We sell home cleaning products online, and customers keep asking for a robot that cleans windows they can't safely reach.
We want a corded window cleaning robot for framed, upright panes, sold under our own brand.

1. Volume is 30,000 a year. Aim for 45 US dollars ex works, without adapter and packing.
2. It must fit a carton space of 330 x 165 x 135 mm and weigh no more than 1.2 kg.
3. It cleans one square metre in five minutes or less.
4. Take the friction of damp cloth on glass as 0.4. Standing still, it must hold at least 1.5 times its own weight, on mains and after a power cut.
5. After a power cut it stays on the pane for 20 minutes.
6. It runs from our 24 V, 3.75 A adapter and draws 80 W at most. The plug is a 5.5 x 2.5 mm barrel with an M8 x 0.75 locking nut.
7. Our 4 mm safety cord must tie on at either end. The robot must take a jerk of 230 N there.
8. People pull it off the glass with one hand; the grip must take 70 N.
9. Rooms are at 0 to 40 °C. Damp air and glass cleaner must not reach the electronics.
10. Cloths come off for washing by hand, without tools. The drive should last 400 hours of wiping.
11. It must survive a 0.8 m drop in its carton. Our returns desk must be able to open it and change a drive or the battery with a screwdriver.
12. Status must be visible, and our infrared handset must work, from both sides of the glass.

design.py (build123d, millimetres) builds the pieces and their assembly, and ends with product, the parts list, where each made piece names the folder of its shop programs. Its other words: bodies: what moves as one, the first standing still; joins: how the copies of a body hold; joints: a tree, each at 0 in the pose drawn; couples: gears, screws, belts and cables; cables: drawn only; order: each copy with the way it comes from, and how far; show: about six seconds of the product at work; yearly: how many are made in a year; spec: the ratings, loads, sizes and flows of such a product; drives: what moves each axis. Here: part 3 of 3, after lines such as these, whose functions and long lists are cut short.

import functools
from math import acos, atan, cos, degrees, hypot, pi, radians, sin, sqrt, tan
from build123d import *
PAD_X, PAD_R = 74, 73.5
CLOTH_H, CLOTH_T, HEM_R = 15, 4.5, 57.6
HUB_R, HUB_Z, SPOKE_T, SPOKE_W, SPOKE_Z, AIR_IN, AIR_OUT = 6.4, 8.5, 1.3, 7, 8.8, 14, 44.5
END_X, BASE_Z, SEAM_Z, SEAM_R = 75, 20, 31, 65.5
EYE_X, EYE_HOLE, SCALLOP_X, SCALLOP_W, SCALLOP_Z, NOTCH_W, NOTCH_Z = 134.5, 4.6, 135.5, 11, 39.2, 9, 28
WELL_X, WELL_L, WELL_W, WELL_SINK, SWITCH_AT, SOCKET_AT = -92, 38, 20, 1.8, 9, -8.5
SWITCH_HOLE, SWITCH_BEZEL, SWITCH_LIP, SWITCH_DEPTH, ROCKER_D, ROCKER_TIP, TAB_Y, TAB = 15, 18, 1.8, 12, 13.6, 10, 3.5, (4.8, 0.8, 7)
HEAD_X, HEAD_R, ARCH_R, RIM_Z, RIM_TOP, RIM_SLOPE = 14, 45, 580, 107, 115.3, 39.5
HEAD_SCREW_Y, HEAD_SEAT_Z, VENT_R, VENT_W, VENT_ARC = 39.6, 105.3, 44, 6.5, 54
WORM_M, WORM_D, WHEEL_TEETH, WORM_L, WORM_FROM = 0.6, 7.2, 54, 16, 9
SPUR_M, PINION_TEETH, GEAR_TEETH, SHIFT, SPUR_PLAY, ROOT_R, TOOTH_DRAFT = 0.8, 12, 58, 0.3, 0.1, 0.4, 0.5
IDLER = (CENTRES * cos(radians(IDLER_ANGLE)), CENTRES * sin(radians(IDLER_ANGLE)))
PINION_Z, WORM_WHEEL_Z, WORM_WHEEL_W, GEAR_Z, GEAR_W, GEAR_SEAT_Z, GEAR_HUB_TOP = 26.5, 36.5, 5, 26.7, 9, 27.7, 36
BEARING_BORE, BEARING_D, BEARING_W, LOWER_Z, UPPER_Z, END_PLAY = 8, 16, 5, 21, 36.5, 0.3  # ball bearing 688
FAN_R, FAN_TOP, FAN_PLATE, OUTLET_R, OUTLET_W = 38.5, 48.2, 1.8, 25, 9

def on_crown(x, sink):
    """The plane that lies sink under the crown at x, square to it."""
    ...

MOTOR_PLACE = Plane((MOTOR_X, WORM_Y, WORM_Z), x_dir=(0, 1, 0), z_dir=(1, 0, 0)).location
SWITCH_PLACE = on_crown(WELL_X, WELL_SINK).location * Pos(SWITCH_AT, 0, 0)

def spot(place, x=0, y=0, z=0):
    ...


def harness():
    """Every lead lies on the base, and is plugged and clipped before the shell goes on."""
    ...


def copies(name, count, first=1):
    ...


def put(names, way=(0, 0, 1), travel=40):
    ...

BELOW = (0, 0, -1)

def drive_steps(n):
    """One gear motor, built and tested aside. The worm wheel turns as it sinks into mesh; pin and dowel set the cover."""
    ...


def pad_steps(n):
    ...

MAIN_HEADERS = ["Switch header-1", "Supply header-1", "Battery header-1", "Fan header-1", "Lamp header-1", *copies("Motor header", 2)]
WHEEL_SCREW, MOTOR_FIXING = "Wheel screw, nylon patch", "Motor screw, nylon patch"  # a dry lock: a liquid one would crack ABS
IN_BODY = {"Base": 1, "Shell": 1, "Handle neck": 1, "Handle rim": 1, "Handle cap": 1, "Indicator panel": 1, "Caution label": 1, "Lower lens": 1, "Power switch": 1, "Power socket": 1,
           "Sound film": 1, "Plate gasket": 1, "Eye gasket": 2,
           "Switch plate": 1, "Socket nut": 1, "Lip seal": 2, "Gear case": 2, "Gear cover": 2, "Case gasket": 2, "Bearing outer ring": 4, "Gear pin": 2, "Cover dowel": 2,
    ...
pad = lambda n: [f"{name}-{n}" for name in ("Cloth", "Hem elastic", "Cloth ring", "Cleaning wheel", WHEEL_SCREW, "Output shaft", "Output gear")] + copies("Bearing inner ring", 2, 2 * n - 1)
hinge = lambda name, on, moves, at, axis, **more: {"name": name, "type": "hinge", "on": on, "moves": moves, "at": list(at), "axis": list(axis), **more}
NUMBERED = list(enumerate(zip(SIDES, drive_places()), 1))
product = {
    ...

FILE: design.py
    # Both pads lie on the pane all the time, and take turns at standing while the body swings round them; here the left one always stands
    "bodies": {
        "left pad": pad(1),
        "body": [copy for name, count in IN_BODY.items() for copy in copies(name, count)],
        "right pad": pad(2),
        **{f"{side} worm wheel": [f"Worm wheel-{n}"] for n, (side, _) in NUMBERED},
        **{f"{side} worm": [f"Worm-{n}", f"Drive motor shaft-{n}", f"Worm bearing inner ring-{n}"] for n, (side, _) in NUMBERED},
        "fan": ["Fan impeller-1", "Impeller shroud-1", "Impeller bush-1", "Fan motor shaft-1"],
        "rocker": ["Switch rocker-1"],
    },
    "joins": [
        ["Indicator panel-1", "Shell-1", "glue"], ["Caution label-1", "Shell-1", "glue"], ["Power switch-1", "Switch plate-1", "snap"], ["Lower lens-1", "Base-1", "glue"],
        ["Duct gasket-1", "Duct cover-1", "glue"], ["Battery pad-1", "Base-1", "glue"], ["Battery pad-2", "Battery-1", "glue"],
        ["Impeller shroud-1", "Fan impeller-1", "weld"], ["Fan impeller-1", "Impeller bush-1", "overmould"], ["Impeller bush-1", "Fan motor shaft-1", "press"],
        ["Chimney gasket-1", "Shell-1", "glue"], ["Sensor gasket-1", "Pressure sensor-1", "glue"],
        ["Sound film-1", "Shell-1", "glue"], ["Plate gasket-1", "Switch plate-1", "glue"], *[[gasket, "Base-1", "glue"] for gasket in copies("Eye gasket", 2)],
        ["Pressure sensor-1", "Main board-1", "solder"], ["Lamp header-2", "Lamp board-1", "solder"],
        *[[header, "Main board-1", "solder"] for header in MAIN_HEADERS],
        *[join for n in (1, 2) for join in (
            [f"Hem elastic-{n}", f"Cloth-{n}", "sew"], [f"Cloth-{n}", f"Cloth ring-{n}", "press"],
            [f"Worm bearing inner ring-{n}", f"Worm-{n}", "glue"],  # retaining compound for 175 C, cured before greasing: it takes the thrust toward the motor
            [f"Lip seal-{n}", "Base-1", "glue"], [f"Case gasket-{n}", "Base-1", "glue"], [f"Cloth ring-{n}", f"Cleaning wheel-{n}", "snap"],
            [f"Output gear-{n}", f"Output shaft-{n}", "press"], [f"Worm-{n}", f"Drive motor shaft-{n}", "press"], [f"Bearing inner ring-{2 * n - 1}", f"Output shaft-{n}", "press"],
            [f"Bearing inner ring-{2 * n}", f"Output shaft-{n}", "press"], [f"Motor board-{n}", f"Drive motor-{n}", "solder"], [f"Side header-{n}", f"Motor board-{n}", "solder"])],
    ],
    "joints": [
        hinge("left pad", "left pad", "body", (-PAD_X, 0, LOWER_Z), BELOW),
        hinge("right pad", "body", "right pad", (PAD_X, 0, LOWER_Z), (0, 0, 1)),
        *[hinge(f"{side} worm wheel", "body", f"{side} worm wheel", spot(drive, *IDLER, WORM_WHEEL_Z), (0, 0, 1)) for _, (side, drive) in NUMBERED],
        *[hinge(f"{side} worm", "body", f"{side} worm", spot(drive * MOTOR_PLACE), (2 * n - 3, 0, 0)) for n, (side, drive) in NUMBERED],
        hinge("fan", "body", "fan", (0, 0, FAN_TOP), (0, 0, 1)),
        hinge("switch", "body", "rocker", spot(SWITCH_PLACE), (0, 1, 0), range=[0, 2 * ROCKER_TIP], holds_by=["Power switch-1", "Switch rocker-1"]),
    ],
    "couples": [couple for n, (side, _) in NUMBERED for couple in (
        {"follows": f"{side} worm wheel", "drive": f"{side} pad", "ratio": -GEAR_TEETH / PINION_TEETH, "between": [f"Worm wheel-{n}", f"Output gear-{n}"]},
        {"follows": f"{side} worm", "drive": f"{side} worm wheel", "ratio": -WHEEL_TEETH, "between": [f"Worm-{n}", f"Worm wheel-{n}"]})],
    # Each pad: 0.012 N m x 261 x 0.44 (greased worm, its thrust on a ball bearing) x 0.95 (spur gears) = 1.3 N m, at 6700 / 261 = 25 rpm; the bridge's current limit sets the peak.
    # The wiping pad takes 30 N x 0.058 m x 0.63 (dry cloth) = 1.1 N m, and its seal 2.5 N x 0.051 m x 0.3 (silicone grease) = 0.04 N m, 0.1 when dry.
    # Climbing: the body swings at 12 degrees a second while the wiping pad spins the other way at 150. At a friction of 0.4 that spin lifts with 0.69 N m and drags with
    # 0.2 N m, against 0.72 N m of weight: the standing pad must hold 0.22 N m and grips with as much. At 0.5 it must hold 0.08 N m and grips with 0.46.
    # Fan, at 23500 rpm and 4 l/s: the impeller's 4.8 kPa, less 0.5 lost in it, 1.15 of swirl that the diffuser leaves and 0.3 in the passages, give 2.85 kPa:
    # 60 N on 0.021 m2, for 29 W at the shaft. The pressure sensor sets the speed, up to 25000 rpm.
    # On the battery: 19500 rpm hold with 41 N down to 12.5 V; fan, diode and logic take 23.5 W, and the pack's usable 13.1 Wh last 33 minutes, or 21 when old and cold.
    "drives": [
        *[{"joint": f"{side} pad", "by": [f"Drive motor-{n}", f"Drive motor shaft-{n}"], "rated": 1.3, "peak": 1.8, "speed": 150} for n, (side, _) in NUMBERED],
        {"joint": "fan", "by": ["Fan motor-1", "Fan motor shaft-1"], "rated": 0.016, "peak": 0.025, "speed": 150000},
    ],
    # Rails: +24V from the outside adapter (24 V, 3.75 A) by the power socket, four wires and J1, through fuse F1;
    #        VBAT from the battery (14.8 V, 1.6 A) by three wires and J3, through fuse F2. Charger U5 works by itself, with the switch on or off:
    #        0.28 A to 16.75 V, for 6.8 h at most, and only while the pack's thermistor reads 0 to 40 C;
    #        VM (24 V, or 14.8 V when the mains fails; 3.3 A), from both through Schottky diodes and Q1, which the power switch works by two wires and J2;
    #        +3V3 (0.2 A) from +24V or VM, so that the lamps show the charge with the switch off; for controller, gyro, pressure sensor, lamps, sounder and infrared receivers.
    # Left and right drive motor: bridges U3 and U4 (3.6 A, limited to 0.77 A, shunt read by the controller), two wires each from J5 and J6 to the motor boards.
    # Fan motor: its own driver, fed VM (2.3 A), speed command and speed signal by four wires from J4.
    # Lower lamps and receiver: six wires from J7 to the lamp board. Pressure sensor and gyro: on the main board, by I2C.
    # There are no brakes, encoders or stop button: the worms hold, the gyro gives the angle, and the remote's stop key halts the pads but never the fan.
    "cables": harness(),
    "order": [
        *drive_steps(1), *drive_steps(2),
        {"group": "impeller", "steps": [{"put": ["Fan impeller-1"]}, put("Impeller bush-1", travel=10), put("Impeller shroud-1", BELOW, 10)]},
        {"group": "duct cover", "steps": [{"put": ["Duct cover-1"]}, put("Duct gasket-1", BELOW, 10), put(copies("Grommet", 4), travel=10)]},
        {"group": "fan", "steps": [{"put": ["Fan housing-1"]}, put(["Fan motor-1", "Fan motor shaft-1"]), put("Fan diffuser-1", BELOW, 20), put(copies(MOTOR_FIXING, 3, 5), BELOW, 20),
                                   put("@impeller", BELOW, 20), put("@duct cover", BELOW, 20), put(copies("Housing screw", 4), travel=40)]},
        {"group": "main board", "steps": [{"put": ["Main board-1"]}, put("Pressure sensor-1", BELOW, 10), put("Sensor gasket-1", BELOW, 10), put(MAIN_HEADERS, travel=10)]},
        {"group": "lamp board", "steps": [{"put": ["Lamp board-1"]}, put("Lamp header-2", travel=10)]},
        {"group": "handle", "steps": [{"put": ["Handle neck-1"]}, put("Handle rim-1", travel=20), put("Handle cap-1", travel=20), put(copies("Handle screw", 4), BELOW, 45)]},
        {"group": "shell", "steps": [{"put": ["Shell-1"]}, put("@handle", travel=10), put(copies("Neck screw", 4), BELOW, 50), put(["Chimney gasket-1", "Sound film-1"], BELOW),
                                     put(["Indicator panel-1", "Caution label-1"], travel=10)]},
        {"group": "switch plate", "steps": [{"put": ["Switch plate-1"]}, put("Plate gasket-1", on_crown(WELL_X, 0).z_dir, 10),
                                            put(["Power switch-1", "Switch rocker-1"], on_crown(WELL_X, 0).z_dir, 22),
                                            put("Power socket-1", on_crown(WELL_X, 0).z_dir, 15), put("Socket nut-1", -on_crown(WELL_X, 0).z_dir, 25)]},
        {"put": ["Base-1"]}, put([*copies("Case gasket", 2), *copies("Eye gasket", 2), "Lower lens-1", "Battery pad-1"]), put("@drive 1", travel=45), put("@drive 2", travel=45), put(copies("Case screw", 6)),
        put("@fan"), put(copies("Duct screw", 4)), put("@lamp board"), put(copies("Board screw", 2, 5)), put("Battery-1"), put("Battery pad-2"),
        put("@main board"), put(copies("Board screw", 4), travel=20), put("@switch plate", travel=30), put(copies("Plate screw", 2), travel=30),
        put([*copies("Motor plug", 4), *copies("Lamp plug", 2), "Fan plug-1", "Switch plug-1", "Supply plug-1"]), put("Battery plug-1"),
        put("@shell", travel=60), put(copies("Shell screw", 6), BELOW), put(copies("Lip seal", 2), BELOW, 15), *pad_steps(1), *pad_steps(2),
    ],
    "show": [
        {"move": {"switch": 2 * ROCKER_TIP}, "seconds": 0.3},
        {"light": True, "seconds": 0.2},
        {"move": {"fan": 1440}, "seconds": 0.5, "steady": True},
        # The left pad stands on the glass; the right one wipes, and its spin against the swing carries the body round.
        {"move": {"left pad": 24, "right pad": 300, "fan": 7200}, "seconds": 2, "steady": True},
        {"move": {"left pad": -18, "right pad": -225, "fan": 17280}, "seconds": 3.5, "steady": True},
    ],
    "spec": {
        "size": [295, 148, 120], "grams": 980,
        "volts": 24, "watts": 80, "run_hours": 0.33,  # on the battery it only holds on, with its pads halted
        # The 0.03 bar are the most vacuum that the pads and the duct see, not a pressure
        "flows": [{"of": "air", "bar": 0.03, "in": [side * (PAD_X - AIR_OUT + 10), 0, CLOTH_T + 2], "out": [side * VENT_R, 0, RIM_Z - 4], "bore": 5} for side in (-1, 1)],
        "loads": [{"on": "Handle neck-1", "newtons": 70, "way": [0, 0, 1], "at": [0, HEAD_R - 8, RIM_Z - 5]},  # pulled off the pane against its suction
                  # The rope's jerk after a fall of 2 m lasts a moment and is met by the robot's own mass, not by its pads
                  {"on": "Shell-1", "newtons": 230, "way": [-1, 0, 0], "at": [-EYE_X - EYE_HOLE / 2, 0, (SEAM_Z + SCALLOP_Z) / 2]}],
    },
}
